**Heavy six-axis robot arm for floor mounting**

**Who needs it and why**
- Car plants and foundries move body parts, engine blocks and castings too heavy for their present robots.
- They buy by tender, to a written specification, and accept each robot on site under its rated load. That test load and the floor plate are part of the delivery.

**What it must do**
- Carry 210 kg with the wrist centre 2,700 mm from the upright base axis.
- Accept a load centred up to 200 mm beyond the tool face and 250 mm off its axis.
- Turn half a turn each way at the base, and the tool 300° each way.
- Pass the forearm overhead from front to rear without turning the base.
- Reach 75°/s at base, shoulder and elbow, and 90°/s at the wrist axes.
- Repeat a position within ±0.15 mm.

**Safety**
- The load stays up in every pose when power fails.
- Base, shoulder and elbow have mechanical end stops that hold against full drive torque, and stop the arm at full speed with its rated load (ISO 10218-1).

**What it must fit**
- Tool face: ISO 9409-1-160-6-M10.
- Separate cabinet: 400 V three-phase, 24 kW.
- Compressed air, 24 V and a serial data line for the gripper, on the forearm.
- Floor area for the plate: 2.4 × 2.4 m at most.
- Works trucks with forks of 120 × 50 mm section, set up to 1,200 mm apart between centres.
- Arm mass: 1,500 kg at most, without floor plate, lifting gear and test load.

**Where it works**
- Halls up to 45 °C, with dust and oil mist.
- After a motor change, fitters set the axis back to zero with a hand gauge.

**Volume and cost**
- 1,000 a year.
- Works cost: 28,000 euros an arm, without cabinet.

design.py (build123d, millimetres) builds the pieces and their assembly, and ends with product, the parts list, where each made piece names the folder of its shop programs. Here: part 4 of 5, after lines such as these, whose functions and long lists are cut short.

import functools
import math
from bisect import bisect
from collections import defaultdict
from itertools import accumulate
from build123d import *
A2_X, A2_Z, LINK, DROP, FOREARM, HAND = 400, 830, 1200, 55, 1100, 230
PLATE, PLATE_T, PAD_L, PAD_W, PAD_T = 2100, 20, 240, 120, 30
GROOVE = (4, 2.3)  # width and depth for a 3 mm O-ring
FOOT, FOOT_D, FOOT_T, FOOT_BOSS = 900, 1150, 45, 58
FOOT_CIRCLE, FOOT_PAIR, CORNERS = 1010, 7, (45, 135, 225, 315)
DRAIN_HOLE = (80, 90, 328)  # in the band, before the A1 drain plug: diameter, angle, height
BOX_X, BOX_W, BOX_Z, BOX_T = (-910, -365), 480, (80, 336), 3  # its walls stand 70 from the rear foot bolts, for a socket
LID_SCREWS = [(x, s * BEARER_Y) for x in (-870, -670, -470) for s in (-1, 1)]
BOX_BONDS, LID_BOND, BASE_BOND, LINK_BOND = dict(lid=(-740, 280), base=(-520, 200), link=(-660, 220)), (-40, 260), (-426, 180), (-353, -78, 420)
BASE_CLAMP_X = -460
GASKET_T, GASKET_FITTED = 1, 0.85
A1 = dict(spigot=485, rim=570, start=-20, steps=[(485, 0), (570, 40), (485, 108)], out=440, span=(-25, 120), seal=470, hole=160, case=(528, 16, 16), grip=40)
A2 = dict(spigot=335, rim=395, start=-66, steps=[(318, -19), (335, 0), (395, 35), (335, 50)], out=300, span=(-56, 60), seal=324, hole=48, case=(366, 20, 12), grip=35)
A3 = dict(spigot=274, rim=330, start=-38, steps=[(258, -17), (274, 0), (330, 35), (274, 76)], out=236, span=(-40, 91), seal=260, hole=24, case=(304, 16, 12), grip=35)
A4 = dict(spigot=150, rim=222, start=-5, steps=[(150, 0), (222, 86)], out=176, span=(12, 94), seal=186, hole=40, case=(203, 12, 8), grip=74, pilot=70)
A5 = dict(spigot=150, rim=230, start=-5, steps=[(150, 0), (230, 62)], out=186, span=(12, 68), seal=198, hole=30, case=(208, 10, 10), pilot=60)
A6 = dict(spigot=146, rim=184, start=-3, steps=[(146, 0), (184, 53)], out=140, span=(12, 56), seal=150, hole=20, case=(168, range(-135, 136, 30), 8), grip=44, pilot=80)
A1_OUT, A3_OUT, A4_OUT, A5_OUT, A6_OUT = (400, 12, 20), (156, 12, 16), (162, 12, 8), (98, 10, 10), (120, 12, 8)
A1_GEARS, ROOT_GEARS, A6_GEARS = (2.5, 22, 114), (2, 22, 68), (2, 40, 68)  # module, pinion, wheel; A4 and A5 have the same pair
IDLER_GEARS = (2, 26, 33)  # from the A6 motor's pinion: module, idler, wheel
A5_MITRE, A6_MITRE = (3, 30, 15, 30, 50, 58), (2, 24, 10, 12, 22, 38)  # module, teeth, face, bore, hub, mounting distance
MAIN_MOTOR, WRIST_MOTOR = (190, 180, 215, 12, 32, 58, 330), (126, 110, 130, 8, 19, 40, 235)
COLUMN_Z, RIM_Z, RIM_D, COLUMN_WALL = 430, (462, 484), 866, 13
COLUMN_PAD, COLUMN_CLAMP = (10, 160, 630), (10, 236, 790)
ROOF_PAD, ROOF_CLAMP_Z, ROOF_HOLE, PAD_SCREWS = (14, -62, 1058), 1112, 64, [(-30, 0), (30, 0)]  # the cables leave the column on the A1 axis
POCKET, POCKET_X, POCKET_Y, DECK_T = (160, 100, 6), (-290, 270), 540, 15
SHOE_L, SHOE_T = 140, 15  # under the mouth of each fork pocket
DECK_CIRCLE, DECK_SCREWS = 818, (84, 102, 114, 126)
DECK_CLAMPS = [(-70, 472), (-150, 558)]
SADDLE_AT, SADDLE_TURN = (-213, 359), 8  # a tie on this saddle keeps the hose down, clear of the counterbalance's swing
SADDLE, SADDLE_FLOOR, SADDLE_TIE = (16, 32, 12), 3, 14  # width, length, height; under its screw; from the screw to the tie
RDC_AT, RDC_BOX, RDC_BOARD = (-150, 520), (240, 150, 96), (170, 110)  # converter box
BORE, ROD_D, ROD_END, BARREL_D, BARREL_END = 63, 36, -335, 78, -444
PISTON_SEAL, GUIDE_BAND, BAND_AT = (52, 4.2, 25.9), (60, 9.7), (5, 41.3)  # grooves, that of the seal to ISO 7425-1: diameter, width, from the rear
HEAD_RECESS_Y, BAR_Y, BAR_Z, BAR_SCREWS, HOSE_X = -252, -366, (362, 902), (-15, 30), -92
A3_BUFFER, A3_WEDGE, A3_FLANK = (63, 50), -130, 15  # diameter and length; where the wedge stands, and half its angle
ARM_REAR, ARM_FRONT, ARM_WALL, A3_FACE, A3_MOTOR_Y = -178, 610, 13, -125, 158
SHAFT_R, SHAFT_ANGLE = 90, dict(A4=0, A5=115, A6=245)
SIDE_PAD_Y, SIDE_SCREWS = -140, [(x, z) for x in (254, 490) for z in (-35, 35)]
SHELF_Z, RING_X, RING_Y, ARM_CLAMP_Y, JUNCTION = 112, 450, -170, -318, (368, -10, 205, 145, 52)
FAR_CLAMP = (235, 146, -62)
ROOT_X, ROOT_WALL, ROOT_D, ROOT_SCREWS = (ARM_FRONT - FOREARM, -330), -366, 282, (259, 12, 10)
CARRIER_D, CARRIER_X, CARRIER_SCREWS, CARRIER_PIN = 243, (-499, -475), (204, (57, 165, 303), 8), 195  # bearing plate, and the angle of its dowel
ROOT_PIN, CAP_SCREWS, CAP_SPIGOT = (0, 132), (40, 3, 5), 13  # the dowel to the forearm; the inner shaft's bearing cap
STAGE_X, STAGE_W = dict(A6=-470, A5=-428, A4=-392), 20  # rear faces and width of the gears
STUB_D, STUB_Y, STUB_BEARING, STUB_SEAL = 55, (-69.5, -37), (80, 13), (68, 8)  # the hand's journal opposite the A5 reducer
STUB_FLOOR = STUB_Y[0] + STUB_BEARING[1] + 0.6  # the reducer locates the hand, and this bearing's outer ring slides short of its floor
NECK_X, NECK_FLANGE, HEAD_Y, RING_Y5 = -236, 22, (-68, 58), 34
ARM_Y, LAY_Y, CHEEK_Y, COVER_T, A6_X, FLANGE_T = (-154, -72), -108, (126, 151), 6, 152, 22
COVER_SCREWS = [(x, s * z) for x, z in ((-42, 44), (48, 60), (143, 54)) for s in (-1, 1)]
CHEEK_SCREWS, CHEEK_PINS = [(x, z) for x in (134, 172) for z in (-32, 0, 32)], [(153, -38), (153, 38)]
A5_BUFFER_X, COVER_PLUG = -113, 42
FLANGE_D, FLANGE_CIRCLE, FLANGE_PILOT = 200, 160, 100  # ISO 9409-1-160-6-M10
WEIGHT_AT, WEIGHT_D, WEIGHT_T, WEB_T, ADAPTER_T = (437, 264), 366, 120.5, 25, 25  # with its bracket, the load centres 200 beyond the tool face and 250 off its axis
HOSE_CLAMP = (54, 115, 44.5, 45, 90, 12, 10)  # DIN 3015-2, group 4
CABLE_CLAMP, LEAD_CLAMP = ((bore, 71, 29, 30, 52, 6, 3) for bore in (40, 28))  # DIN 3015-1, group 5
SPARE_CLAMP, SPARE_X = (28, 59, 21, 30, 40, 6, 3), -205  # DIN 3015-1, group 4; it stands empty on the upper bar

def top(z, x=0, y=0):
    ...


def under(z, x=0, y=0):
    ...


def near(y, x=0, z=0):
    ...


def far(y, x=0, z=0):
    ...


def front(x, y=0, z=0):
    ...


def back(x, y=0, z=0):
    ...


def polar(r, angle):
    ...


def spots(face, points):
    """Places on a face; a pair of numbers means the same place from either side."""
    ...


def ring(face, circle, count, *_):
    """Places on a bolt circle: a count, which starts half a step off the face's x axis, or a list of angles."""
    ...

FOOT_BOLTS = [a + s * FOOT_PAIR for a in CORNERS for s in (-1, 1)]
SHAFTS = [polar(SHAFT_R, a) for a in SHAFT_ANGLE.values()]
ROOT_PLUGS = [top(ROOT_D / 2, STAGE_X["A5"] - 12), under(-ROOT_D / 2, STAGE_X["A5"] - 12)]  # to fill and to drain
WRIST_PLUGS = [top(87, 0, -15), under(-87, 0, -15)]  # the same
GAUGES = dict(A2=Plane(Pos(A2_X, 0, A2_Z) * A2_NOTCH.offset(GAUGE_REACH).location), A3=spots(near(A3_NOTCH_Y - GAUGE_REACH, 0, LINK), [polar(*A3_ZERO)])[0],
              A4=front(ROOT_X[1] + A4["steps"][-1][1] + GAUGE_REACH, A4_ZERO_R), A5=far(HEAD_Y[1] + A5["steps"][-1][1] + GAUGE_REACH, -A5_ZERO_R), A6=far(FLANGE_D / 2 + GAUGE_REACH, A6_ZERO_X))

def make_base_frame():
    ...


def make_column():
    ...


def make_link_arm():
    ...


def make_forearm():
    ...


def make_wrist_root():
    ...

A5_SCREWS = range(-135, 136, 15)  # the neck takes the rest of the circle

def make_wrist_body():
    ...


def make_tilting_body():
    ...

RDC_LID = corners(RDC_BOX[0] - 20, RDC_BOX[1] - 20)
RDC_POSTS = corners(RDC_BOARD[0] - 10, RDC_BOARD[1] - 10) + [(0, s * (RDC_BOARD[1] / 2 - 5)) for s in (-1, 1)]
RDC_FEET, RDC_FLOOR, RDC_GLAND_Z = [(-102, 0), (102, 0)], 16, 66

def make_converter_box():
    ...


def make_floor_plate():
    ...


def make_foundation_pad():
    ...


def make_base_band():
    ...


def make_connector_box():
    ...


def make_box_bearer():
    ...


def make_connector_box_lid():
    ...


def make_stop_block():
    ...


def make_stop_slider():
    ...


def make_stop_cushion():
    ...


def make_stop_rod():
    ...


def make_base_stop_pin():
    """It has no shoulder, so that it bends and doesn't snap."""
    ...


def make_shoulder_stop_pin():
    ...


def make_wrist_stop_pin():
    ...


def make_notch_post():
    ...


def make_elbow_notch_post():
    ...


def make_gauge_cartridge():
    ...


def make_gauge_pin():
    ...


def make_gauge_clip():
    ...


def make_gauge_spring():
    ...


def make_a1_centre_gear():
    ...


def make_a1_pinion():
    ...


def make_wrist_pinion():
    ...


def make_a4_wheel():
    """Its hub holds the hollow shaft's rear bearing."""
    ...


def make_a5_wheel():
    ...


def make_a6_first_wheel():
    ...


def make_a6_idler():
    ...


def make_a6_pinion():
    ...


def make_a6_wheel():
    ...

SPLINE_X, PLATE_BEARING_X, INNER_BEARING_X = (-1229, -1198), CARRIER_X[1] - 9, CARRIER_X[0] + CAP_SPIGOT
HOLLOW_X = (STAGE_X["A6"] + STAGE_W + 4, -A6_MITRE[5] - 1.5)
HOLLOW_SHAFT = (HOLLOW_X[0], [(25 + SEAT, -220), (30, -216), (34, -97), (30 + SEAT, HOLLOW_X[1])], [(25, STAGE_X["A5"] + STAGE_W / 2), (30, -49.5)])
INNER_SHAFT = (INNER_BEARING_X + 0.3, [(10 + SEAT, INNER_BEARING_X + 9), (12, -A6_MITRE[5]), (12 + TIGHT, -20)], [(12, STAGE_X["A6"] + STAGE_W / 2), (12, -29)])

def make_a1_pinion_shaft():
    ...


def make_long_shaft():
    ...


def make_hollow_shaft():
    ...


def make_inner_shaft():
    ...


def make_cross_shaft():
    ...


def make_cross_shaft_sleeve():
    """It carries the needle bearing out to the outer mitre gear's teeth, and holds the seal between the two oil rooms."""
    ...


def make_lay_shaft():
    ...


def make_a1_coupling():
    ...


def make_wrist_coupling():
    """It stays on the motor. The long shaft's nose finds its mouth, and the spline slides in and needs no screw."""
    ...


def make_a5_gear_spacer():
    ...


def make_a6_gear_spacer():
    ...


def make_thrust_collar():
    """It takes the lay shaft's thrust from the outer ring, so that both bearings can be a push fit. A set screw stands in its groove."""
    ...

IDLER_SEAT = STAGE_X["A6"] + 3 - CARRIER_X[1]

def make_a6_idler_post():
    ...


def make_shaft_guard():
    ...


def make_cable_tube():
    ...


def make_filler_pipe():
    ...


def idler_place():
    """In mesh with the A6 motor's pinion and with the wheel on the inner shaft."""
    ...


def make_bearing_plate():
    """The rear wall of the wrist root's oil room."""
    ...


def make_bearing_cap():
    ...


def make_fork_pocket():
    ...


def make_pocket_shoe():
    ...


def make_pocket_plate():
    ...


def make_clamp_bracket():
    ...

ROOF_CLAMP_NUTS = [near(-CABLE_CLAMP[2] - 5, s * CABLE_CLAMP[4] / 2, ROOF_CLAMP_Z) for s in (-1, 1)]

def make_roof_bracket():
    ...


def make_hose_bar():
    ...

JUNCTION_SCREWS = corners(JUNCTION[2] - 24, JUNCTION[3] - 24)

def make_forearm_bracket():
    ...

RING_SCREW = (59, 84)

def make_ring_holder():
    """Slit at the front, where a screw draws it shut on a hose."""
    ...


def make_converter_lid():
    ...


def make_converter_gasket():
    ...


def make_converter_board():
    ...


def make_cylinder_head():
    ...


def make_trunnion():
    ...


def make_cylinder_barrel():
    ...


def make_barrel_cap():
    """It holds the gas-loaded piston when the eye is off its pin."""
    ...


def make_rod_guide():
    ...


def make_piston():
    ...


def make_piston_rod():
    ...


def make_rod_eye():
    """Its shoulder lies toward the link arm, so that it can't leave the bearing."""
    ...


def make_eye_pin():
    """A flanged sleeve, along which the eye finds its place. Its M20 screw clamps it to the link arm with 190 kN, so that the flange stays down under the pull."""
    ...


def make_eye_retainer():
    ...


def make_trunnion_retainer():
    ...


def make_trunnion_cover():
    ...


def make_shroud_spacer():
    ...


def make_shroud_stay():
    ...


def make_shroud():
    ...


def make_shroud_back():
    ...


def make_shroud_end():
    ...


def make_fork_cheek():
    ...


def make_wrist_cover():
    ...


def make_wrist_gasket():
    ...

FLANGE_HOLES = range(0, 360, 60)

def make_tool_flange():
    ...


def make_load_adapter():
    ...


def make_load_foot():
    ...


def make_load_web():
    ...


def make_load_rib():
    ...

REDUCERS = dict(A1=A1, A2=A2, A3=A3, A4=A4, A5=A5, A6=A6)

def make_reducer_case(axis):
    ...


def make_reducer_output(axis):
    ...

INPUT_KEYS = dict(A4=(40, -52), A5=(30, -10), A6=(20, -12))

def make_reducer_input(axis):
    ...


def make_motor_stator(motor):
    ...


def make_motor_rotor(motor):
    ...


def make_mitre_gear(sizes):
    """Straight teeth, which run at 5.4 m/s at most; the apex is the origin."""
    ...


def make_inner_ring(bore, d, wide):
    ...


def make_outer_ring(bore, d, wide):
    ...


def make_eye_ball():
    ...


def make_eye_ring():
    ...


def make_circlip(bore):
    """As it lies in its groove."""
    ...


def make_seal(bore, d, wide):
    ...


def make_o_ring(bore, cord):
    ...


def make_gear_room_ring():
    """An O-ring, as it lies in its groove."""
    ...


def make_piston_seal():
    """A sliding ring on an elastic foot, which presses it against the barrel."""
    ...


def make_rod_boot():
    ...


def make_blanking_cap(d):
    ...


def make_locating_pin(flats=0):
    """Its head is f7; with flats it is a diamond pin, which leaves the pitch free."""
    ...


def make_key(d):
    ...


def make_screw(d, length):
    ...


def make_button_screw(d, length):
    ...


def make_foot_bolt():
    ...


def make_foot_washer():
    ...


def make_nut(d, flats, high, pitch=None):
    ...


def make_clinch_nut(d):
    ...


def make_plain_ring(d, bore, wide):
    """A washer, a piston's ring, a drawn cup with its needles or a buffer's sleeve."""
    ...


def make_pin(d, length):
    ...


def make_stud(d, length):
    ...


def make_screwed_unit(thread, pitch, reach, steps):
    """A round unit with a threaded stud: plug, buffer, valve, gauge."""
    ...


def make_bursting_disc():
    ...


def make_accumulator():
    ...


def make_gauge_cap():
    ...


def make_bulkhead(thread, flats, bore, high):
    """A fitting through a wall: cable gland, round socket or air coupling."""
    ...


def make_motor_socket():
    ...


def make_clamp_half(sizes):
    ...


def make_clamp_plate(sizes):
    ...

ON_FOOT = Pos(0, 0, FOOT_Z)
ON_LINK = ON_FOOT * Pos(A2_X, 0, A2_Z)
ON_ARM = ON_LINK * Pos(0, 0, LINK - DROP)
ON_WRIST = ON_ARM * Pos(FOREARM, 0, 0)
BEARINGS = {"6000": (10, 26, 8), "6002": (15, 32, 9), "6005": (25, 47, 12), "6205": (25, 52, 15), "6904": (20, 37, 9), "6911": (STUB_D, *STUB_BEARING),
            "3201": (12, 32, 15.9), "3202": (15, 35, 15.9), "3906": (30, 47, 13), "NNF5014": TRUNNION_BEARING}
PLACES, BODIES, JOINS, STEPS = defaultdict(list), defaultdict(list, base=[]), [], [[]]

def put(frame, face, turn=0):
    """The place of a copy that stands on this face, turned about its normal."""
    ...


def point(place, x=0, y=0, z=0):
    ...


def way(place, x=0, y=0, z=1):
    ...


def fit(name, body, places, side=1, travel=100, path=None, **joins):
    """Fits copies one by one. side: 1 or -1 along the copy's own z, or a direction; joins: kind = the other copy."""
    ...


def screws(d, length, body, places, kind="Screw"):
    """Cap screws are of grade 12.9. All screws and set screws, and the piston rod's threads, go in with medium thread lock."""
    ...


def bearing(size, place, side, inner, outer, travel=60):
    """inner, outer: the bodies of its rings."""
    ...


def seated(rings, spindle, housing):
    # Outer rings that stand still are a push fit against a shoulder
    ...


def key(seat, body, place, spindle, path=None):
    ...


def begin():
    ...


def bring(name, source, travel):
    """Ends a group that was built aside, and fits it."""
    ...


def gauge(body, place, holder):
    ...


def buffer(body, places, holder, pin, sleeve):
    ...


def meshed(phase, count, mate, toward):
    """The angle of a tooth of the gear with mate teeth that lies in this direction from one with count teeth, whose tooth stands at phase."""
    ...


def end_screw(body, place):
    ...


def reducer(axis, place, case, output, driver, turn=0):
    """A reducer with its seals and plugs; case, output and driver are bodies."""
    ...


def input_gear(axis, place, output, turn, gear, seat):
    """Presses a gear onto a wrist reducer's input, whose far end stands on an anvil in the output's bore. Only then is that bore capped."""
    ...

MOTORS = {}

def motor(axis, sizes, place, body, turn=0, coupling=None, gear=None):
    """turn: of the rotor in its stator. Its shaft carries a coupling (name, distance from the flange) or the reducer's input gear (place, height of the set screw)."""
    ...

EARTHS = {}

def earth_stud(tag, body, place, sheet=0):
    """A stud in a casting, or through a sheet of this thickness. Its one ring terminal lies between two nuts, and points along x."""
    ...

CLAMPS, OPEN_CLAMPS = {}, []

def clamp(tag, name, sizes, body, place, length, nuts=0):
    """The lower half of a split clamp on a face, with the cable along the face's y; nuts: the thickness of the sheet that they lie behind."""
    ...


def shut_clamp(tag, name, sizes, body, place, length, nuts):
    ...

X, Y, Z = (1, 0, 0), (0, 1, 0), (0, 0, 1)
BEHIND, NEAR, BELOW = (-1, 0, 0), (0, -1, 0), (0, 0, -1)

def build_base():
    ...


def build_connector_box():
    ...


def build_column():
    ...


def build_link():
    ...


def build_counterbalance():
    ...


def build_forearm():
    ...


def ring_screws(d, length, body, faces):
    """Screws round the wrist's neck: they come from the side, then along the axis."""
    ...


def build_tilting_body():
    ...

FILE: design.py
def build_wrist_head():
    at = functools.partial(put, ON_WRIST)
    axle = at(front(0))
    begin()
    wrist = fit("Wrist body", "wrist", ON_WRIST)
    fit("Shaft seal 55x68x8", "wrist", at(near(STUB_FLOOR + STUB_SEAL[1])), press=wrist)
    fit("Taper plug", "wrist", at([seat.offset(-1.5) for seat in WRIST_PLUGS]))
    gauge("wrist", at(GAUGES["A4"]), wrist)
    begin()
    hollow = fit("Hollow shaft", "A5 shaft", axle)
    for z, side in ((HOLLOW_X[0] + 6, -1), (HOLLOW_X[1] - 10, 1)):
        fit("Needle bearing", "A5 shaft", axle * Pos(Z=z), side, press=hollow)
    for size, z, side in (("6005", -232, -1), ("3906", -97, 1)):
        seated(bearing(size, axle * Pos(Z=z), side, "A5 shaft", "wrist", 240), hollow, wrist)
    fit("A5 gear spacer", "A5 shaft", axle * Pos(Z=-84))
    key(HOLLOW_SHAFT[2][1], "A5 shaft", axle, hollow)
    inner = fit("Inner shaft", "A6 shaft", axle, travel=460)
    key(INNER_SHAFT[2][1], "A6 shaft", axle, inner)
    fit("Shaft seal 12x19x5", "A5 shaft", at(back(HOLLOW_X[0] + 5.5)), press=hollow)
    bring("nested shafts", BEHIND, 240)
    fit("A5 mitre gear", "A5 shaft", at(back(0)), path=[[42, 0, 0], [0, 130, 0]], press=hollow)
    fit("A6 mitre gear", "A6 shaft", at(back(0)), path=[[30, 0, 0], [0, 130, 0]], press=inner)
    begin()
    seat, phase = at(far(HEAD_Y[1])), 180 / A5_MITRE[1]
    reducer("A5", seat, "wrist", "hand", "A5 input", phase)
    input_gear("A5", seat, "hand", phase, "A5 mitre gear", at(far(0)))
    bring("A5 gear unit", Y, 100)
    screws(10, 40, "wrist", at(ring(near(RING_Y5), A5["case"][0], A5_SCREWS)))
    buffer("wrist", [at(near(HEAD_Y[0], A5_BUFFER_X))], wrist, "Wrist stop pin", "Wrist buffer")
    build_tilting_body()
    gauge("hand", at(GAUGES["A5"]), fit("Fork cheek", "hand", at(far(CHEEK_Y[0]))))
    screws(10, 30, "hand", at(ring(far(CHEEK_Y[1] - 11), *A5_OUT)))
    screws(12, 30, "hand", at(spots(far(CHEEK_Y[1] - 13), CHEEK_SCREWS)))
    # The fork is screwed up where its two bearings put it. Then both dowel holes are reamed through cheek and body at once; each piece's jig lists that cut
    fit("Dowel 10x24", "hand", at(spots(far(CHEEK_Y[0] - 13), CHEEK_PINS)), press="Tilting body-1")
    fit("Wrist gasket", "hand", at(near(ARM_Y[0])))
    for side in (near(ARM_Y[0] - GASKET_FITTED), far(CHEEK_Y[1])):
        fit("Wrist cover", "hand", at(side))
        screws(6, 16, "hand", at(spots(side.offset(COVER_T), COVER_SCREWS)))
        fit("Screw plug", "hand", at(spots(side.offset(COVER_T), [(COVER_PLUG, 0)])))
    bring("wrist head", X, 300)
    ring_screws(8, 35, "wrist", ring(front(NECK_X + NECK_FLANGE), *A4_OUT))


def build_wrist():
    at = functools.partial(put, ON_WRIST)
    axle, seat = at(front(0)), at(front(ROOT_X[1]))
    _, small, large = ROOT_GEARS
    idler = Vector(*idler_place())
    reach = Vector(*polar(SHAFT_R, SHAFT_ANGLE["A6"])) - idler
    idler_phase = meshed(0, IDLER_GEARS[2], IDLER_GEARS[1], math.degrees(math.atan2(idler.Y, idler.X)))
    phases = {axis: meshed(0, large, small, a) for axis, a in SHAFT_ANGLE.items()}
    phases["A6"] = meshed(idler_phase, IDLER_GEARS[1], small, math.degrees(math.atan2(reach.Y, reach.X)))
    lines = {axis: at(front(0, *polar(SHAFT_R, a)), phases[axis]) for axis, a in SHAFT_ANGLE.items()}
    begin()
    root = fit("Wrist root", "forearm", ON_WRIST)
    fit("Dowel 8x20", "forearm", at([back(CARRIER_X[1] + 13, *polar(CARRIER_SCREWS[0] / 2, CARRIER_PIN)), back(ROOT_X[0] + 12, *ROOT_PIN)]), press=root)
    fit("Taper plug", "forearm", at([hole.offset(-2.5) for hole in ROOT_PLUGS]))
    begin()
    _, output, sun = reducer("A4", seat, "forearm", "wrist", "A4 input")
    fit("Shaft seal 25x42x7", "wrist", at(back(NECK_X + 2)), -1, press=output)
    key(INPUT_KEYS["A4"], "A4 input", seat, sun)
    bring("A4 gear unit", X, 100)
    screws(8, 90, "forearm", put(seat, ring(top(A4["grip"]), *A4["case"])))
    hub = fit("A4 wheel", "A4 input", axle * Pos(Z=STAGE_X["A4"]), -1, 140, press=sun)
    build_wrist_head()
    seated(bearing("6005", axle * Pos(Z=STAGE_X["A4"] - 13), -1, "A5 shaft", "A4 input", 120), "Hollow shaft-1", hub)
    for axis, name, spindle, sizes in (("A5", "A5 wheel", "Hollow shaft-1", HOLLOW_SHAFT), ("A6", "A6 first wheel", "Inner shaft-1", INNER_SHAFT)):
        key(sizes[2][0], f"{axis} shaft", axle, spindle)
        fit(name, f"{axis} shaft", axle * Pos(Z=STAGE_X[axis]), -1, 120, press=spindle)
    for axis, line in lines.items():  # the gears are put in mesh while the root is open
        begin()
        name = f"{axis} long shaft"
        spindle = fit("Long shaft", name, line)
        seated(bearing("6904", line * Pos(Z=PLATE_BEARING_X), 1, name, "forearm", 140), spindle, "Bearing plate-1")
        key((20, STAGE_X[axis] + STAGE_W / 2), name, line, spindle)
        fit("Wrist pinion", name, line * Pos(Z=STAGE_X[axis]), travel=130, press=spindle)
        seated(bearing("6002", line * Pos(Z=ROOT_WALL), 1, name, "forearm"), spindle, root)
        bring(name, BEHIND, 160)
    begin()
    plate = fit("Bearing plate", "forearm", axle * Pos(Z=CARRIER_X[0]))
    fit("O-ring 238x3", "forearm", axle * Pos(Z=CARRIER_X[0] + 16 + GROOVE[0] / 2))
    foot = at(front(CARRIER_X[1], idler.X, idler.Y), idler_phase)
    post = fit("A6 idler post", "forearm", foot, press=plate)
    begin()
    gear = fit("A6 idler", "A6 idler", foot * Pos(Z=STAGE_X["A6"] - CARRIER_X[1]))
    JOINS.append([bearing("3201", foot * Pos(Z=IDLER_SEAT), 1, "forearm", "A6 idler")[1], gear, "press"])
    bring("idler", X, 60)
    end_screw("forearm", foot * Pos(Z=IDLER_SEAT + BEARINGS["3201"][2]))
    bring("bearing plate", BEHIND, 800)
    behind = back(CARRIER_X[0])
    fit("Bonded seal M8", "forearm", at(ring(behind, *CARRIER_SCREWS)))
    screws(8, 45, "forearm", at(ring(behind.offset(1), *CARRIER_SCREWS)))
    fit("Shaft seal 22x35x7", "forearm", at(spots(behind.offset(-7), SHAFTS)), travel=760, press=plate)
    fit("Shim 10x14", "A6 shaft", axle * Pos(Z=INNER_BEARING_X + 8), -1)  # chosen to set the first A6 mitres' backlash
    seated(bearing("6000", axle * Pos(Z=INNER_BEARING_X), -1, "A6 shaft", "forearm"), "Inner shaft-1", plate)
    end_screw("A6 shaft", at(back(INNER_BEARING_X)))
    begin()
    fit("Bearing cap", "forearm", axle * Pos(Z=CARRIER_X[0]))
    fit("O-ring 22.5x2", "forearm", axle * Pos(Z=CARRIER_X[0] + 4.35))
    bring("bearing cap", BEHIND, 60)
    screws(5, 16, "forearm", at(ring(behind.offset(5), *CAP_SCREWS)))
    bring("wrist", X, 800)
    fit("Washer M10", "forearm", at(ring(front(ROOT_X[1]), *ROOT_SCREWS)), travel=20)
    ring_screws(10, 180, "forearm", ring(front(ROOT_X[1] + 2), *ROOT_SCREWS))  # tightened to 25 kN only, as they bear on aluminium
    for axis, turn in (("A4", 0), ("A5", -90), ("A6", 90)):
        motor(axis, WRIST_MOTOR, put(ON_ARM, back(ARM_REAR, *polar(SHAFT_R, SHAFT_ANGLE[axis])), turn), "forearm", -turn - phases[axis], ("Wrist coupling", 76))
    fit("Tool flange", "flange", at(front(HAND - FLANGE_T)))
    screws(8, 25, "flange", at(ring(front(HAND - 9), *A6_OUT)))


def build_fittings():
    at = functools.partial(put, ON_FOOT)
    deck = RIM_Z[1] + DECK_T
    for s, name, face in ((-1, "near pocket", under(deck)), (1, "far pocket", top(RIM_Z[1]))):
        begin()
        plate = fit("Pocket plate", "column", at(face))
        pocket = fit("Fork pocket", "column", ON_FOOT * Pos(POCKET_X[0], s * POCKET_Y, RIM_Z[1] - POCKET[1] / 2), BELOW, weld=plate)
        fit("Pocket shoe", "column", at(under(RIM_Z[1] - POCKET[1], POCKET_X[1] - SHOE_L / 2, s * POCKET_Y)), weld=pocket)
        if s < 0:
            saddle = at(top(deck, SADDLE_AT[0], -SADDLE_AT[1]), SADDLE_TURN)
            fit("Tie saddle", "column", saddle, travel=20)
            screws(6, 12, "column", saddle * Pos(Z=SADDLE_FLOOR), "Button screw")
        bring(name, (0, s, 0), 300)
        screws(16, 35, "column", at(ring(top(deck), DECK_CIRCLE, [s * a for a in DECK_SCREWS])))
    box = at(top(deck, *RDC_AT))
    fit("Converter box", "column", box)
    screws(8, 16, "column", put(box, spots(top(6), RDC_FEET)))
    fit("Cable gland", "column", put(box, front(RDC_BOX[0] / 2 - 2, 0, RDC_GLAND_Z)))
    fit("Converter board", "column", box * Pos(Z=RDC_FLOOR))
    screws(3, 8, "column", put(box, spots(top(RDC_FLOOR + 1.6), RDC_POSTS)))
    clamp("base", "Cable clamp half", CABLE_CLAMP, "base", at(top(BOX_Z[0] + BOX_T, BASE_CLAMP_X), -90), 70)
    begin()
    bracket = fit("Roof bracket", "column", ON_FOOT)
    fit("Clinch nut M6", "column", at(ROOF_CLAMP_NUTS), press=bracket)
    bring("roof bracket", Z, 100)
    screws(8, 20, "column", at(spots(top(ROOF_PAD[2] + 5, *ROOF_PAD[:2]), PAD_SCREWS)))
    clamp("roof", "Cable clamp half", CABLE_CLAMP, "column", at(far(-CABLE_CLAMP[2], 0, ROOF_CLAMP_Z), 180), 80)
    x, y, z = COLUMN_CLAMP
    fit("Clamp bracket", "column", ON_FOOT, Y)
    screws(8, 20, "column", at(spots(far(COLUMN_PAD[1] + 5, *COLUMN_PAD[::2]), PAD_SCREWS)))
    clamp("column", "Hose clamp half", HOSE_CLAMP, "column", at(top(z - HOSE_CLAMP[2], x, y), 90), 120, 5)
    for tag, (x, y) in zip(("deck", "supply"), DECK_CLAMPS):
        clamp(tag, "Hose clamp half", HOSE_CLAMP, "column", at(top(deck, x, -y), -90), 110)
    for tag, z in zip(("low", "high"), BAR_Z):
        bar = put(ON_LINK, near(BAR_Y, 0, z))
        fit("Hose bar", "link arm", bar if tag == "high" else put(bar, under(10)), NEAR)
        screws(10, 25, "link arm", put(bar, [top(10, x) for x in BAR_SCREWS]))
        clamp(tag, "Hose clamp half", HOSE_CLAMP, "link arm", bar * Pos(HOSE_X, 0, 10), 110)
    clamp("spare", "Spare clamp half", SPARE_CLAMP, "link arm", bar * Pos(SPARE_X, 0, 10), 55)
    at = functools.partial(put, ON_ARM)
    fit("Forearm bracket", "forearm", ON_ARM, NEAR)
    screws(8, 20, "forearm", at(spots(near(SIDE_PAD_Y - 5), SIDE_SCREWS)))
    fit("Ring holder", "forearm", at(near(RING_Y, RING_X, SHELF_Z)), Z)
    screws(8, 20, "forearm", at([under(SHELF_Z - 5, RING_X + s * 48, RING_Y) for s in (-1, 1)]))
    screws(6, 35, "forearm", at(top(SHELF_Z + RING_SCREW[1], RING_X + RING_SCREW[0], RING_Y)))
    fit("Valve box", "forearm", at(near(SIDE_PAD_Y - 5, *JUNCTION[:2])))
    screws(5, 16, "forearm", at(spots(near(SIDE_PAD_Y - 15, *JUNCTION[:2]), JUNCTION_SCREWS)))
    clamp("elbow", "Hose clamp half", HOSE_CLAMP, "forearm", at(top(SHELF_Z, RING_X, ARM_CLAMP_Y)), 120, 5)
    clamp("arm", "Lead clamp half", LEAD_CLAMP, "forearm", at(far(FAR_CLAMP[1], FAR_CLAMP[0], FAR_CLAMP[2]), 90), 80)
    for entry in OPEN_CLAMPS:  # the harness is laid first
        shut_clamp(*entry)
    fit("Converter gasket", "column", box * Pos(Z=RDC_BOX[2]))
    fit("Converter lid", "column", box * Pos(Z=RDC_BOX[2] + GASKET_FITTED))
    screws(5, 12, "column", put(box, spots(top(RDC_BOX[2] + GASKET_FITTED + 3), RDC_LID)))
    begin()
    fit("Connector box lid", "base", ON_FOOT)
    earth_stud("lid earth", "base", put(ON_FOOT, front(BOX_X[0] - BOX_T, *LID_BOND)), BOX_T)
    bring("box lid", BEHIND, 600)
    screws(6, 12, "base", put(ON_FOOT, spots(top(BOX_Z[1] + BOX_T), LID_SCREWS)), "Button screw")


def build_installation():
    begin()
    plate = fit("Floor plate", "base", Location())
    for a in CORNERS:
        place = Rot(Z=a) * Pos(FOOT_CIRCLE / 2, 0, PLATE_T)
        block = fit("Foundation pad", "base", place, weld=plate)
        if a in CORNERS[::2]:
            fit("Locating pin" if a == CORNERS[0] else "Diamond pin", "base", place, press=block)  # dowels, shaft seals and caps come oversize, but are drawn at their nominal size
    bring("floor plate", BELOW, 100)
    fit("Foot washer", "base", put(ON_FOOT, ring(top(FOOT_BOSS), FOOT_CIRCLE, FOOT_BOLTS)), travel=10)
    fit("Foot bolt", "base", put(ON_FOOT, ring(top(FOOT_BOSS + 4), FOOT_CIRCLE, FOOT_BOLTS)), travel=95)


def build_test_weight():
    at = functools.partial(put, ON_WRIST)
    root, (x, z), grip = HAND + ADAPTER_T + 15, WEIGHT_AT, WEB_T / 2 + WEIGHT_T - 30
    fit("Dowel 10x24", "flange", at(front(HAND - 12, 0, FLANGE_CIRCLE / 2)), press="Tool flange-1")
    fit("Load adapter", "flange", at(front(HAND)))
    begin()
    foot = fit("Load foot", "flange", at(front(HAND + ADAPTER_T)))
    web = fit("Load web", "flange", at(near(0)), X, weld=foot)
    for high in (-14, 40):
        fit("Load rib", "flange", at(top(high, root, WEB_T / 2)), Y, weld=web)
        fit("Load rib", "flange", at(under(high, root, -WEB_T / 2)), NEAR, weld=web)
    bring("load bracket", X, 100)
    screws(10, 60, "flange", at(ring(front(root), FLANGE_CIRCLE, FLANGE_HOLES)))
    fit("Dowel 20x55", "flange", at(near(27.5, x + 120, z)), press=web)
    fit("Test weight", "flange", at([near(-WEB_T / 2, x, z), far(WEB_T / 2, x, z)]))
    fit("Tie rod", "flange", at(near(-130, x, z)), travel=300)
    fit("Nut M20", "flange", at([near(-grip, x, z), far(grip, x, z)]))


for build in (build_base, build_column, build_connector_box, build_link, build_counterbalance, build_forearm, build_wrist, build_fittings, build_installation, build_test_weight):
    build()


# ---- Wiring
# Rails, all from the cabinet, whose stop circuit cuts the drives and drops the brakes:
#   400 V, three phases from each of six drives, by socket X30: 14 A to A1 and A3 and 19 A to A2, in single cores; 6 A to each of A4 to A6; 42 and 11 A for a second
#   24 V from the brake outputs, by X30: 1 A to each brake, in a pair of its own
#   24 V 1.2 A by socket X31: to the converter board and the tool's valve box, each with an RS-485 pair in its own cable
#   5 V and 3.3 V, made on the converter board: its J1 to J6 excite and read the resolver and the temperature sensor of A1 to A6
# X30 has two frames of modules. In X30a, A2 lies on 70 A contacts (pins 5 to 8), A1 and A3 on 40 A contacts; X30b has 16 A contacts for the wrist and the brakes
# Each motor's plug takes one round cable. For A1 to A3 that is a short tail, to which cores and screens are crimped in a potted boot
# No cable that crosses A1 is thicker than 8.8, so that all bear its 185 degrees on the 0.85 m that lie along its axis: 220 degrees a metre
POWER_CORES = [("U", "black"), ("V", "brown"), ("PE", "green-yellow"), ("BRAKE+", "red"), ("BRAKE-", "blue"), ("W", "grey")]
DATA_CORES = [("+24V", "brown"), ("GND", "blue"), ("RS485_A", "white"), ("RS485_B", "black")]
M12_PINS = (1, 3, 2, 4)  # of these cores in an A-coded socket, IEC 61076-2-101
CONDUIT = "conduit 42"


def plug(on, by, place, **more):
    return {"on": on, "by": by, "at": point(place), "out": way(place), **more}

def motor_cables(k, axis):
    amps, joint = dict(A1=14, A2=19, A3=14).get(axis, 6), f"{axis} joint"
    ways = [4 * k - 3, 4 * k - 2, 4 * k, 2 * k - 1, 2 * k, 4 * k - 1] if k <= 3 else range(6 * k - 17, 6 * k - 11)
    cores = [[net if net == "PE" else f"{axis} {net}", str(at), str(pin), colour, {"P": 0, "B": 1}.get(net[0], amps)] for pin, (at, (net, colour)) in enumerate(zip(ways, POWER_CORES), 1)]
    hybrid = [[net, pin if k <= 3 else at, pin, colour + " 0.5 mm2" * ("BRAKE" in net), load] for net, at, pin, colour, load in cores]
    pairs = zip((f"EXC{k}_P", f"EXC{k}_N", f"SIN{k}", "VMID", f"COS{k}", "VMID", f"TEMP{k}", "GND"), ("white", "brown", "green", "yellow", "grey", "pink", "blue", "red"))
    mm2, d, tail_mm2, tail_d = (10, 8.2, 6, 15) if axis == "A2" else (4, 6.2, 4, 13.5)
    power = [*[{"kind": f"1x{mm2} screened robot cable 600 V", "d": d, "from": "X30a", "to": joint, "cores": [core]} for core in (*cores[:3], cores[5])],
             {"kind": "2x0.5 screened robot cable 600 V", "d": 5.5, "from": "X30b", "to": joint, "cores": cores[3:5]},
             {"kind": f"4x{tail_mm2} + 2x0.5 screened servo cable 600 V", "d": tail_d, "from": joint, "to": f"{axis} power", "cores": hybrid}]
    return [*(power if k <= 3 else [{"kind": "4x1 + 2x0.5 screened robot cable 600 V", "d": 8.8, "from": "X30b", "to": f"{axis} power", "cores": hybrid}]),
            {"kind": "8x0.14 screened robot cable, twisted pairs", "d": 5.4, "from": f"J{k}", "to": f"{axis} resolver",
             "cores": [[net, str(pin), str(pin), colour, 0.02] for pin, (net, colour) in enumerate(pairs, 1)]}]


def data_cable(to, first, amps, pins=(1, 2, 3, 4)):
    return {"kind": "4x0.34 screened robot cable, twisted pairs", "d": 5.7, "from": "X31", "to": to,
            "cores": [[net, str(first + pin), str(pins[pin - 1]), colour, amps if pin < 3 else 0.05] for pin, (net, colour) in enumerate(DATA_CORES, 1)]}


GLAND, AIR_LINES = PLACES["Cable gland"][0], {"air": 3, "exhaust": 4}
CABLE_SET = {
    "name": "Cable set",
    "after": "Lead clamp half-1",
    "ends": {
        "X30a": plug("Motor socket-1", "heavy-duty 13", put(PLACES["Motor socket"][0], under(-18, 0, 22)), row=X, amps=40, mm2=10),
        "X30b": plug("Motor socket-1", "heavy-duty 24", put(PLACES["Motor socket"][0], under(-18, 0, -22)), row=X, amps=16, mm2=4),
        "X31": plug("Data socket-1", "M23 12", put(PLACES["Data socket"][0], under(-12))),
        **{tag: EARTHS[tag] for tag in ("earth", "to link", "link earth")},
        "A1 joint": {"by": "splice", "at": [-55, 255, 1245], "along": [0, 1, 0.6], "body": "column"},
        "A2 joint": {"by": "splice", "at": [180, 305, 885], "along": [0, 0.4, 1], "body": "column"},
        "A3 joint": {"by": "splice", "at": [515, 272, 1885], "along": Y, "body": "forearm"},
        "tool": plug("Valve box-1", "M12 4", put(PLACES["Valve box"][0], front(JUNCTION[2] / 2 + 12, 0, 28))),
        **{f"J{k}": {"board": "Converter board-1", "ref": f"J{k}", "keyed": "marked with its axis, and cut to length", "fitted_in_place": True} for k in range(1, 8)},
        **{f"{axis} {use}": plug(m["parts"][0], f"M{size} {pins}", mouth, keyed="coded insert")
           for axis, m in MOTORS.items() for use, pins, (mouth, size) in zip(("power", "resolver"), (6, 12), m["mouths"])},
        **{line: plug(f"Air coupling-{k}", "fitting", put(PLACES["Air coupling"][k - 1], under(-12))) for line, k in AIR_LINES.items()},
        **{f"{line} port": plug("Valve box-1", "fitting", put(PLACES["Valve box"][0], front(JUNCTION[2] / 2, y, 20))) for line, y in zip(AIR_LINES, (50, 28))},
    },
    "holds": {
        **{tag: hold for tag, hold in CLAMPS.items() if tag not in ("supply", "spare")},
        "saddle": {"tie": "Tie saddle-1", "at": point(PLACES["Tie saddle"][0], 0, SADDLE_TIE, SADDLE[2] + HOSE_CLAMP[0] / 2 + 1), "along": way(PLACES["Tie saddle"][0], 0, -1, 0)},
        "gland": {"by": "Cable gland-1", "at": point(GLAND, z=10), "along": X},
        "board fork": {"at": point(GLAND, z=-32), "along": X},
        "box fork": {"at": [-530, 0, 159], "along": X},
        "crown": {"at": [10, 140, 1310], "along": Y},
        "column fork": {"at": [195, 290, 1100], "along": Z},
        "link fork": {"at": point(Pos(CLAMPS["low"]["at"]), z=50), "along": Z},
        "ring fork": {"at": [850, -140, 2192], "along": Y},
        "A3 fork": {"at": [585, 172, 1963], "along": X},
        "wrist fork": {"at": [300, 225, 1945], "along": X},
    },
    "runs": [
        {"via": ["X30a", 395, [-600, -120, 235], [-690, -70, 205], [-650, -5, 165], "box fork"], "cover": "ties"},
        {"via": ["X30b", 445, [-600, -115, 190], [-700, -60, 190], [-650, -5, 155], "box fork"], "cover": "ties"},
        ["X30a", 375, [-630, -90, 270], [-730, -200, 260], "earth"],
        ["X31", 375, [-740, -100, 170], [-690, 0, 160], "box fork"],
        ["air", 530, [-805, -90, 300], [-720, 0, 195], "box fork"],
        ["exhaust", 555, [-835, -70, 260], [-730, 15, 180], "box fork"],
        ["to link", 380, [-660, 170, 170], [-630, 30, 160], "box fork"],
        {"via": ["box fork", 70, "base", 1430, [-200, 0, 160], [-50, 0, 210], [0, 0, 340], [0, 0, 540], [0, 0, 900], "roof", 240, [0, 40, 1270], "crown", 385, [100, 270, 1260], "column fork"], "cover": "braid"},
        {"via": ["crown", 315, [0, 270, 1335], [-35, 320, 1300], "A1 joint"], "cover": "sleeve"},
        {"via": ["A1 joint", 124, "A1 power"], "cover": "shrink"},
        ["crown", 200, [-15, 215, 1300], "A1 resolver"],
        {"via": ["column fork", 220, "A2 joint"], "cover": "sleeve"},
        {"via": ["A2 joint", 202, "A2 power"], "cover": "shrink"},
        ["column fork", 395, [225, 320, 880], "A2 resolver"],
        {"via": ["column fork", 695, [175, 380, 860], [110, 500, 650], "gland"], "cover": "braid"},
        ["gland", 42, "board fork"],
        *[["board fork", length, f"J{k}"] for k, length in enumerate((180, 145, 115, 180, 145, 115, 195), 1)],
        {"via": ["column fork", 388, [155, 252, 900], "column", 925, [-140, 228, 805], [-275, 150, 725], [-335, 10, 660], [-290, -150, 605], "saddle", 215, "deck",
                 1025, [235, -450, 650], [330, -425, 800], "low", 50, "link fork", 491, "high", 960, [370, -440, 1985], [560, -530, 2085], [780, -520, 2150], "elbow", 179, "ring fork"], "cover": CONDUIT},
        ["link fork", 170, [315, -395, 1370], "link earth"],
        {"via": ["ring fork", 305, [900, -100, 2190], [945, -150, 2125], "air port"], "cover": "sleeve"},
        {"via": ["ring fork", 335, [905, -90, 2195], [955, -150, 2110], "exhaust port"], "cover": "sleeve"},
        ["ring fork", 375, [910, -80, 2200], [985, -150, 2110], "tool"],
        {"via": ["ring fork", 610, [850, 60, 2185], [800, 180, 2050], "arm", 50, "A3 fork", 305, [420, 205, 1935], "wrist fork"], "cover": "braid"},
        {"via": ["A3 fork", 160, "A3 joint"], "cover": "sleeve"},
        {"via": ["A3 joint", 172, "A3 power"], "cover": "shrink"},
        ["A3 fork", 600, [450, 230, 1880], [450, 330, 1795], [510, 425, 1860], "A3 resolver"],
        ["wrist fork", 205, "A4 power"],
        ["wrist fork", 225, "A4 resolver"],
        ["wrist fork", 515, [215, 235, 2080], [195, 100, 2195], "A5 power"],
        ["wrist fork", 585, [225, 250, 2090], [205, 90, 2215], "A5 resolver"],
        ["wrist fork", 385, [205, 110, 1860], "A6 power"],
        ["wrist fork", 340, [190, 110, 1880], "A6 resolver"],
    ],
    "wires": [["PE", "X30a.13", "earth.1", "10 mm2 green-yellow"], ["PE", "to link.1", "link earth.1", "6 mm2 green-yellow flex"]],  # 13 is the earth contact of the socket's frame
    "cables": [*[cable for k, axis in enumerate(REDUCERS, 1) for cable in motor_cables(k, axis)], data_cable("J7", 0, 0.3), data_cable("tool", 4, 0.9, M12_PINS),
               *[{"kind": "black PU hose", "d": 8, "from": line, "to": f"{line} port"} for line in AIR_LINES]],
}
EARTH_LEADS = [{"name": f"{tag.capitalize()} earth lead", "after": "Lead clamp half-1", "ends": {"box": EARTHS[f"to {tag}"], tag: EARTHS[f"{tag} earth"]},
                "runs": [["box", *run, tag]], "wires": [["PE", "box.1", f"{tag}.1", "10 mm2 green-yellow flex"]]}
               for tag, run in dict(base=[190, [-520, 180, 165]], lid=[415, [-770, 170, 220], [-860, 100, 270]]).items()]


def uncoupled(d, colour, body, *points):
    ways = [tuple(Vector(b) - Vector(a)) for a, b in zip([points[0], *points], [*points[1:], points[-1]])]
    return {"d": d, "finish": f"{colour} plastic", "through": [[body, at, along] for at, along in zip(points, ways)]}


HOSES = [
    uncoupled(HOSE_CLAMP[0], "black", "column", (-470, 40, 580), (-450, -190, 578), (-350, -460, 584), (-220, -558, 593), CLAMPS["supply"]["at"], (-80, -558, 593),
              (100, -556, 625), (327, -560, 645), (516, -600, 563), (621, -650, 382), (621, -720, 136), (560, -900, 50), (400, -1060, 50)),
    uncoupled(20, "#c0303c", "base", point(PLACES["Air coupling"][2], z=36), (-802, -320, 336), (-853, -380, 278), (-937, -440, 218)),
    uncoupled(20, "#2f6b4a", "base", point(PLACES["Air coupling"][3], z=36), (-847, -315, 298), (-892, -365, 228), (-957, -415, 153)),
]

if __name__ == "__main__":
    assembly = Compound(children=[
        *[place * make_base_frame() for place in PLACES["Base frame"]],  # Base frame
        *[place * make_base_stop_pin() for place in PLACES["Base stop pin"]],  # Base stop pin
        *[place * make_notch_post() for place in PLACES["Notch post"]],  # Notch post
        *[place * make_elbow_notch_post() for place in PLACES["Elbow notch post"]],  # Elbow notch post
        *[place * make_a1_centre_gear() for place in PLACES["A1 centre gear"]],  # A1 centre gear
        *[place * make_base_band() for place in PLACES["Base band"]],  # Base band
        *[place * make_column() for place in PLACES["Column"]],  # Column
        *[place * make_cable_tube() for place in PLACES["Cable tube"]],  # Cable tube
        *[place * make_filler_pipe() for place in PLACES["Filler pipe"]],  # Filler pipe
        *[place * make_a1_pinion_shaft() for place in PLACES["A1 pinion shaft"]],  # A1 pinion shaft
        *[place * make_a1_pinion() for place in PLACES["A1 pinion"]],  # A1 pinion
        *[place * make_stop_block() for place in PLACES["Stop block"]],  # Stop block
        *[place * make_stop_rod() for place in PLACES["Stop rod"]],  # Stop rod
        *[place * make_stop_cushion() for place in PLACES["Stop cushion"]],  # Stop cushion
        *[place * make_stop_slider() for place in PLACES["Stop slider"]],  # Stop slider
        *[place * make_gauge_cartridge() for place in PLACES["Gauge cartridge"]],  # Gauge cartridge
        *[place * make_gauge_spring() for place in PLACES["Gauge spring"]],  # Gauge spring
        *[place * make_gauge_pin() for place in PLACES["Gauge pin"]],  # Gauge pin
        *[place * make_shoulder_stop_pin() for place in PLACES["Shoulder stop pin"]],  # Shoulder stop pin
        *[place * make_floor_plate() for place in PLACES["Floor plate"]],  # Floor plate
        *[place * make_foundation_pad() for place in PLACES["Foundation pad"]],  # Foundation pad
        *[place * make_connector_box() for place in PLACES["Connector box"]],  # Connector box
        *[place * make_box_bearer() for place in PLACES["Box bearer"]],  # Box bearer
        *[place * make_link_arm() for place in PLACES["Link arm"]],  # Link arm
        *[place * make_eye_pin() for place in PLACES["Eye pin"]],  # Eye pin
        *[place * make_trunnion_cover() for place in PLACES["Trunnion cover"]],  # Trunnion cover
        *[place * make_cylinder_head() for place in PLACES["Cylinder head"]],  # Cylinder head
        *[place * make_trunnion() for place in PLACES["Trunnion"]],  # Trunnion
        *[place * make_cylinder_barrel() for place in PLACES["Cylinder barrel"]],  # Cylinder barrel
        *[place * make_rod_guide() for place in PLACES["Rod guide"]],  # Rod guide
        *[place * make_piston_rod() for place in PLACES["Piston rod"]],  # Piston rod
        *[place * make_piston() for place in PLACES["Piston"]],  # Piston
        *[place * make_barrel_cap() for place in PLACES["Barrel cap"]],  # Barrel cap
        *[place * make_rod_eye() for place in PLACES["Rod eye"]],  # Rod eye
        *[place * make_trunnion_retainer() for place in PLACES["Trunnion retainer"]],  # Trunnion retainer
        *[place * make_eye_retainer() for place in PLACES["Eye retainer"]],  # Eye retainer
        *[place * make_shroud() for place in PLACES["Shroud"]],  # Shroud
        *[place * make_shroud_spacer() for place in PLACES["Shroud spacer"]],  # Shroud spacer
        *[place * make_shroud_back() for place in PLACES["Shroud back"]],  # Shroud back
        *[place * make_shroud_end() for place in PLACES["Shroud end"]],  # Shroud end
        *[place * make_shroud_stay() for place in PLACES["Shroud stay"]],  # Shroud stay
        *[place * make_shaft_guard() for place in PLACES["Shaft guard"]],  # Shaft guard
        *[place * make_a1_coupling() for place in PLACES["A1 coupling"]],  # A1 coupling
        *[place * make_forearm() for place in PLACES["Forearm"]],  # Forearm
        *[place * make_wrist_root() for place in PLACES["Wrist root"]],  # Wrist root
        *[place * make_a4_wheel() for place in PLACES["A4 wheel"]],  # A4 wheel
        *[place * make_wrist_body() for place in PLACES["Wrist body"]],  # Wrist body
        *[place * make_hollow_shaft() for place in PLACES["Hollow shaft"]],  # Hollow shaft
        *[place * make_a5_gear_spacer() for place in PLACES["A5 gear spacer"]],  # A5 gear spacer
        *[place * make_inner_shaft() for place in PLACES["Inner shaft"]],  # Inner shaft
        *[place * make_wrist_stop_pin() for place in PLACES["Wrist stop pin"]],  # Wrist stop pin
        *[place * make_tilting_body() for place in PLACES["Tilting body"]],  # Tilting body
        *[place * make_a6_pinion() for place in PLACES["A6 pinion"]],  # A6 pinion
        *[place * make_lay_shaft() for place in PLACES["Lay shaft"]],  # Lay shaft
        *[place * make_thrust_collar() for place in PLACES["Thrust collar"]],  # Thrust collar
        *[place * make_a6_gear_spacer() for place in PLACES["A6 gear spacer"]],  # A6 gear spacer
        *[place * make_cross_shaft() for place in PLACES["Cross shaft"]],  # Cross shaft
        *[place * make_cross_shaft_sleeve() for place in PLACES["Cross shaft sleeve"]],  # Cross shaft sleeve
        *[place * make_a6_wheel() for place in PLACES["A6 wheel"]],  # A6 wheel
        *[place * make_fork_cheek() for place in PLACES["Fork cheek"]],  # Fork cheek
        *[place * make_wrist_gasket() for place in PLACES["Wrist gasket"]],  # Wrist gasket
        *[place * make_wrist_cover() for place in PLACES["Wrist cover"]],  # Wrist cover
        *[place * make_bearing_plate() for place in PLACES["Bearing plate"]],  # Bearing plate
        *[place * make_bearing_cap() for place in PLACES["Bearing cap"]],  # Bearing cap
        *[place * make_long_shaft() for place in PLACES["Long shaft"]],  # Long shaft
        *[place * make_a5_wheel() for place in PLACES["A5 wheel"]],  # A5 wheel
        *[place * make_a6_first_wheel() for place in PLACES["A6 first wheel"]],  # A6 first wheel
        *[place * make_wrist_pinion() for place in PLACES["Wrist pinion"]],  # Wrist pinion
        *[place * make_a6_idler_post() for place in PLACES["A6 idler post"]],  # A6 idler post
        *[place * make_a6_idler() for place in PLACES["A6 idler"]],  # A6 idler
        *[place * make_wrist_coupling() for place in PLACES["Wrist coupling"]],  # Wrist coupling
        *[place * make_tool_flange() for place in PLACES["Tool flange"]],  # Tool flange
        *[place * make_pocket_plate() for place in PLACES["Pocket plate"]],  # Pocket plate
        *[place * make_fork_pocket() for place in PLACES["Fork pocket"]],  # Fork pocket
        *[place * make_pocket_shoe() for place in PLACES["Pocket shoe"]],  # Pocket shoe
        *[place * make_converter_box() for place in PLACES["Converter box"]],  # Converter box
        *[place * make_converter_board() for place in PLACES["Converter board"]],  # Converter board
        *[place * make_clamp_bracket() for place in PLACES["Clamp bracket"]],  # Clamp bracket
        *[place * make_roof_bracket() for place in PLACES["Roof bracket"]],  # Roof bracket
        *[place * make_hose_bar() for place in PLACES["Hose bar"]],  # Hose bar
        *[place * make_forearm_bracket() for place in PLACES["Forearm bracket"]],  # Forearm bracket
        *[place * make_ring_holder() for place in PLACES["Ring holder"]],  # Ring holder
        *[place * make_converter_gasket() for place in PLACES["Converter gasket"]],  # Converter gasket
        *[place * make_converter_lid() for place in PLACES["Converter lid"]],  # Converter lid
        *[place * make_connector_box_lid() for place in PLACES["Connector box lid"]],  # Connector box lid
        *[place * make_load_adapter() for place in PLACES["Load adapter"]],  # Load adapter
        *[place * make_load_foot() for place in PLACES["Load foot"]],  # Load foot
        *[place * make_load_web() for place in PLACES["Load web"]],  # Load web
        *[place * make_load_rib() for place in PLACES["Load rib"]],  # Load rib
        *[place * make_seal(A1["out"], A1["seal"], 8) for place in PLACES["A1 output seal"]],  # A1 output seal
        *[place * make_reducer_case("A1") for place in PLACES["A1 reducer case"]],  # A1 reducer case
        *[place * make_reducer_input("A1") for place in PLACES["A1 reducer input"]],  # A1 reducer input
        *[place * make_reducer_output("A1") for place in PLACES["A1 reducer output"]],  # A1 reducer output
        *[place * make_seal(A2["out"], A2["seal"], 8) for place in PLACES["A2 output seal"]],  # A2 output seal
        *[place * make_reducer_case("A2") for place in PLACES["A2 reducer case"]],  # A2 reducer case
        *[place * make_reducer_input("A2") for place in PLACES["A2 reducer input"]],  # A2 reducer input
        *[place * make_reducer_output("A2") for place in PLACES["A2 reducer output"]],  # A2 reducer output
        *[place * make_seal(A3["out"], A3["seal"], 8) for place in PLACES["A3 output seal"]],  # A3 output seal
        *[place * make_reducer_case("A3") for place in PLACES["A3 reducer case"]],  # A3 reducer case
        *[place * make_reducer_input("A3") for place in PLACES["A3 reducer input"]],  # A3 reducer input
        *[place * make_reducer_output("A3") for place in PLACES["A3 reducer output"]],  # A3 reducer output
        *[place * make_seal(A4["out"], A4["seal"], 8) for place in PLACES["A4 output seal"]],  # A4 output seal
        *[place * make_reducer_case("A4") for place in PLACES["A4 reducer case"]],  # A4 reducer case
        *[place * make_reducer_input("A4") for place in PLACES["A4 reducer input"]],  # A4 reducer input
        *[place * make_reducer_output("A4") for place in PLACES["A4 reducer output"]],  # A4 reducer output
        *[place * make_mitre_gear(A5_MITRE) for place in PLACES["A5 mitre gear"]],  # A5 mitre gear
        *[place * make_seal(A5["out"], A5["seal"], 8) for place in PLACES["A5 output seal"]],  # A5 output seal
        *[place * make_reducer_case("A5") for place in PLACES["A5 reducer case"]],  # A5 reducer case
        *[place * make_reducer_input("A5") for place in PLACES["A5 reducer input"]],  # A5 reducer input
        *[place * make_reducer_output("A5") for place in PLACES["A5 reducer output"]],  # A5 reducer output
        *[place * make_mitre_gear(A6_MITRE) for place in PLACES["A6 mitre gear"]],  # A6 mitre gear
        *[place * make_seal(A6["out"], A6["seal"], 8) for place in PLACES["A6 output seal"]],  # A6 output seal
        *[place * make_reducer_case("A6") for place in PLACES["A6 reducer case"]],  # A6 reducer case
        *[place * make_reducer_input("A6") for place in PLACES["A6 reducer input"]],  # A6 reducer input
        *[place * make_reducer_output("A6") for place in PLACES["A6 reducer output"]],  # A6 reducer output
        *[place * make_accumulator() for place in PLACES["Accumulator"]],  # Accumulator
        *[place * make_bulkhead(20, 27, 5, 36) for place in PLACES["Air coupling"]],  # Air coupling
        *[place * make_blanking_cap(DRAIN_HOLE[0]) for place in PLACES["Band cap"]],  # Band cap
        *[place * make_inner_ring(*BEARINGS["3201"]) for place in PLACES["Bearing 3201 inner"]],  # Bearing 3201 inner
        *[place * make_outer_ring(*BEARINGS["3201"]) for place in PLACES["Bearing 3201 outer"]],  # Bearing 3201 outer
        *[place * make_inner_ring(*BEARINGS["3202"]) for place in PLACES["Bearing 3202 inner"]],  # Bearing 3202 inner
        *[place * make_outer_ring(*BEARINGS["3202"]) for place in PLACES["Bearing 3202 outer"]],  # Bearing 3202 outer
        *[place * make_inner_ring(*BEARINGS["3906"]) for place in PLACES["Bearing 3906 inner"]],  # Bearing 3906 inner
        *[place * make_outer_ring(*BEARINGS["3906"]) for place in PLACES["Bearing 3906 outer"]],  # Bearing 3906 outer
        *[place * make_inner_ring(*BEARINGS["6000"]) for place in PLACES["Bearing 6000 inner"]],  # Bearing 6000 inner
        *[place * make_outer_ring(*BEARINGS["6000"]) for place in PLACES["Bearing 6000 outer"]],  # Bearing 6000 outer
        *[place * make_inner_ring(*BEARINGS["6002"]) for place in PLACES["Bearing 6002 inner"]],  # Bearing 6002 inner
        *[place * make_outer_ring(*BEARINGS["6002"]) for place in PLACES["Bearing 6002 outer"]],  # Bearing 6002 outer
        *[place * make_inner_ring(*BEARINGS["6005"]) for place in PLACES["Bearing 6005 inner"]],  # Bearing 6005 inner
        *[place * make_outer_ring(*BEARINGS["6005"]) for place in PLACES["Bearing 6005 outer"]],  # Bearing 6005 outer
        *[place * make_inner_ring(*BEARINGS["6205"]) for place in PLACES["Bearing 6205 inner"]],  # Bearing 6205 inner
        *[place * make_outer_ring(*BEARINGS["6205"]) for place in PLACES["Bearing 6205 outer"]],  # Bearing 6205 outer
        *[place * make_inner_ring(*BEARINGS["6904"]) for place in PLACES["Bearing 6904 inner"]],  # Bearing 6904 inner
        *[place * make_outer_ring(*BEARINGS["6904"]) for place in PLACES["Bearing 6904 outer"]],  # Bearing 6904 outer
        *[place * make_inner_ring(*BEARINGS["6911"]) for place in PLACES["Bearing 6911 inner"]],  # Bearing 6911 inner
        *[place * make_outer_ring(*BEARINGS["6911"]) for place in PLACES["Bearing 6911 outer"]],  # Bearing 6911 outer
        *[place * make_eye_ball() for place in PLACES["Bearing GE40 inner"]],  # Bearing GE40 inner
        *[place * make_eye_ring() for place in PLACES["Bearing GE40 outer"]],  # Bearing GE40 outer
        *[place * make_inner_ring(*BEARINGS["NNF5014"]) for place in PLACES["Bearing NNF5014 inner"]],  # Bearing NNF5014 inner
        *[place * make_outer_ring(*BEARINGS["NNF5014"]) for place in PLACES["Bearing NNF5014 outer"]],  # Bearing NNF5014 outer
        *[place * make_plain_ring(14, 8.7, 1) for place in PLACES["Bonded seal M8"]],  # Bonded seal M8
        *[place * make_bursting_disc() for place in PLACES["Bursting disc"]],  # Bursting disc
        *[place * make_button_screw(4, 10) for place in PLACES["Button screw M4x10"]],  # Button screw M4x10
        *[place * make_button_screw(6, 12) for place in PLACES["Button screw M6x12"]],  # Button screw M6x12
        *[place * make_button_screw(8, 20) for place in PLACES["Button screw M8x20"]],  # Button screw M8x20
        *[place * make_clamp_half(CABLE_CLAMP) for place in PLACES["Cable clamp half"]],  # Cable clamp half
        *[place * make_clamp_plate(CABLE_CLAMP) for place in PLACES["Cable clamp plate"]],  # Cable clamp plate
        *[place * make_bulkhead(32, 38, 19, 30) for place in PLACES["Cable gland"]],  # Cable gland
        *[place * make_circlip(35) for place in PLACES["Circlip 35"]],  # Circlip 35
        *[place * make_circlip(52) for place in PLACES["Circlip 52"]],  # Circlip 52
        *[place * make_clinch_nut(5) for place in PLACES["Clinch nut M5"]],  # Clinch nut M5
        *[place * make_clinch_nut(6) for place in PLACES["Clinch nut M6"]],  # Clinch nut M6
        *[place * make_bulkhead(25, 30, 10, 28) for place in PLACES["Data socket"]],  # Data socket
        *[place * make_locating_pin(5) for place in PLACES["Diamond pin"]],  # Diamond pin
        *[place * make_pin(8, 20) for place in PLACES["Dowel 8x20"]],  # Dowel 8x20
        *[place * make_pin(10, 24) for place in PLACES["Dowel 10x24"]],  # Dowel 10x24
        *[place * make_pin(20, 55) for place in PLACES["Dowel 20x55"]],  # Dowel 20x55
        *[place * make_stud(8, 45) for place in PLACES["Earth stud"]],  # Earth stud
        *[place * make_screwed_unit(12, 1.75, 18, (A3_BUFFER,)) for place in PLACES["Elbow buffer"]],  # Elbow buffer
        *[place * make_plain_ring(15, 4.3, 1.2) for place in PLACES["End washer"]],  # End washer
        *[place * make_screwed_unit(12, 1.5, 10, ((19, 10), (16, 34))) for place in PLACES["Filling valve"]],  # Filling valve
        *[place * make_foot_bolt() for place in PLACES["Foot bolt"]],  # Foot bolt
        *[place * make_foot_washer() for place in PLACES["Foot washer"]],  # Foot washer
        *[place * make_gauge_cap() for place in PLACES["Gauge cap"]],  # Gauge cap
        *[place * make_gauge_clip() for place in PLACES["Gauge clip"]],  # Gauge clip
        *[place * make_gear_room_ring() for place in PLACES["Gear room O-ring"]],  # Gear room O-ring
        *[place * make_plain_ring(BORE - 0.06, GUIDE_BAND[0], GUIDE_BAND[1] - 0.2) for place in PLACES["Guide band"]],  # Guide band
        *[place * make_clamp_half(HOSE_CLAMP) for place in PLACES["Hose clamp half"]],  # Hose clamp half
        *[place * make_clamp_plate(HOSE_CLAMP) for place in PLACES["Hose clamp plate"]],  # Hose clamp plate
        *[place * make_blanking_cap(40) for place in PLACES["Hub cap"]],  # Hub cap
        *[place * make_key(12) for place in PLACES["Key 4x4x14"]],  # Key 4x4x14
        *[place * make_key(20) for place in PLACES["Key 6x6x16"]],  # Key 6x6x16
        *[place * make_key(22) for place in PLACES["Key 6x6x25"]],  # Key 6x6x25
        *[place * make_key(32) for place in PLACES["Key 10x8x36"]],  # Key 10x8x36
        *[place * make_clamp_half(LEAD_CLAMP) for place in PLACES["Lead clamp half"]],  # Lead clamp half
        *[place * make_locating_pin() for place in PLACES["Locating pin"]],  # Locating pin
        *[place * make_nut(20, 27, 5, 1.5) for place in PLACES["Lock nut M20"]],  # Lock nut M20
        *[place * make_nut(25, 30, 5, 1.5) for place in PLACES["Lock nut M25"]],  # Lock nut M25
        *[place * make_motor_stator(MAIN_MOTOR) for place in PLACES["Main motor"]],  # Main motor
        *[place * make_motor_rotor(MAIN_MOTOR) for place in PLACES["Main motor rotor"]],  # Main motor rotor
        *[place * make_motor_socket() for place in PLACES["Motor socket"]],  # Motor socket
        *[place * make_plain_ring(16, 12.04, 10) for place in PLACES["Needle bearing"]],  # Needle bearing
        *[place * make_plain_ring(24, 18.04, 12) for place in PLACES["Needle bearing 18"]],  # Needle bearing 18
        *[place * make_nut(8, 13, 6.8) for place in PLACES["Nut M8"]],  # Nut M8
        *[place * make_nut(12, 18, 10.8) for place in PLACES["Nut M12"]],  # Nut M12
        *[place * make_nut(20, 30, 18) for place in PLACES["Nut M20"]],  # Nut M20
        *[place * make_o_ring(22.5, 2) for place in PLACES["O-ring 22.5x2"]],  # O-ring 22.5x2
        *[place * make_o_ring(45, 3) for place in PLACES["O-ring 45x3"]],  # O-ring 45x3
        *[place * make_o_ring(120, 3) for place in PLACES["O-ring 120x3"]],  # O-ring 120x3
        *[place * make_o_ring(150, 3) for place in PLACES["O-ring 150x3"]],  # O-ring 150x3
        *[place * make_o_ring(154, 3) for place in PLACES["O-ring 154x3"]],  # O-ring 154x3
        *[place * make_o_ring(238, 3) for place in PLACES["O-ring 238x3"]],  # O-ring 238x3
        *[place * make_o_ring(278, 3) for place in PLACES["O-ring 278x3"]],  # O-ring 278x3
        *[place * make_o_ring(339, 3) for place in PLACES["O-ring 339x3"]],  # O-ring 339x3
        *[place * make_o_ring(489, 3) for place in PLACES["O-ring 489x3"]],  # O-ring 489x3
        *[place * make_piston_seal() for place in PLACES["Piston seal"]],  # Piston seal
        *[place * make_screwed_unit(12, 1.5, 10, ((17, 12), (50, 36))) for place in PLACES["Pressure gauge"]],  # Pressure gauge
        *[place * make_rod_boot() for place in PLACES["Rod boot"]],  # Rod boot
        *[place * make_seal(ROD_D, 46, 7) for place in PLACES["Rod seal"]],  # Rod seal
        *[place * make_seal(ROD_D, 44, 4) for place in PLACES["Rod wiper"]],  # Rod wiper
        *[place * make_screw(3, 8) for place in PLACES["Screw M3x8"]],  # Screw M3x8
        *[place * make_screw(5, 12) for place in PLACES["Screw M5x12"]],  # Screw M5x12
        *[place * make_screw(5, 16) for place in PLACES["Screw M5x16"]],  # Screw M5x16
        *[place * make_screw(6, 16) for place in PLACES["Screw M6x16"]],  # Screw M6x16
        *[place * make_screw(6, 35) for place in PLACES["Screw M6x35"]],  # Screw M6x35
        *[place * make_screw(6, 55) for place in PLACES["Screw M6x55"]],  # Screw M6x55
        *[place * make_screw(6, 70) for place in PLACES["Screw M6x70"]],  # Screw M6x70
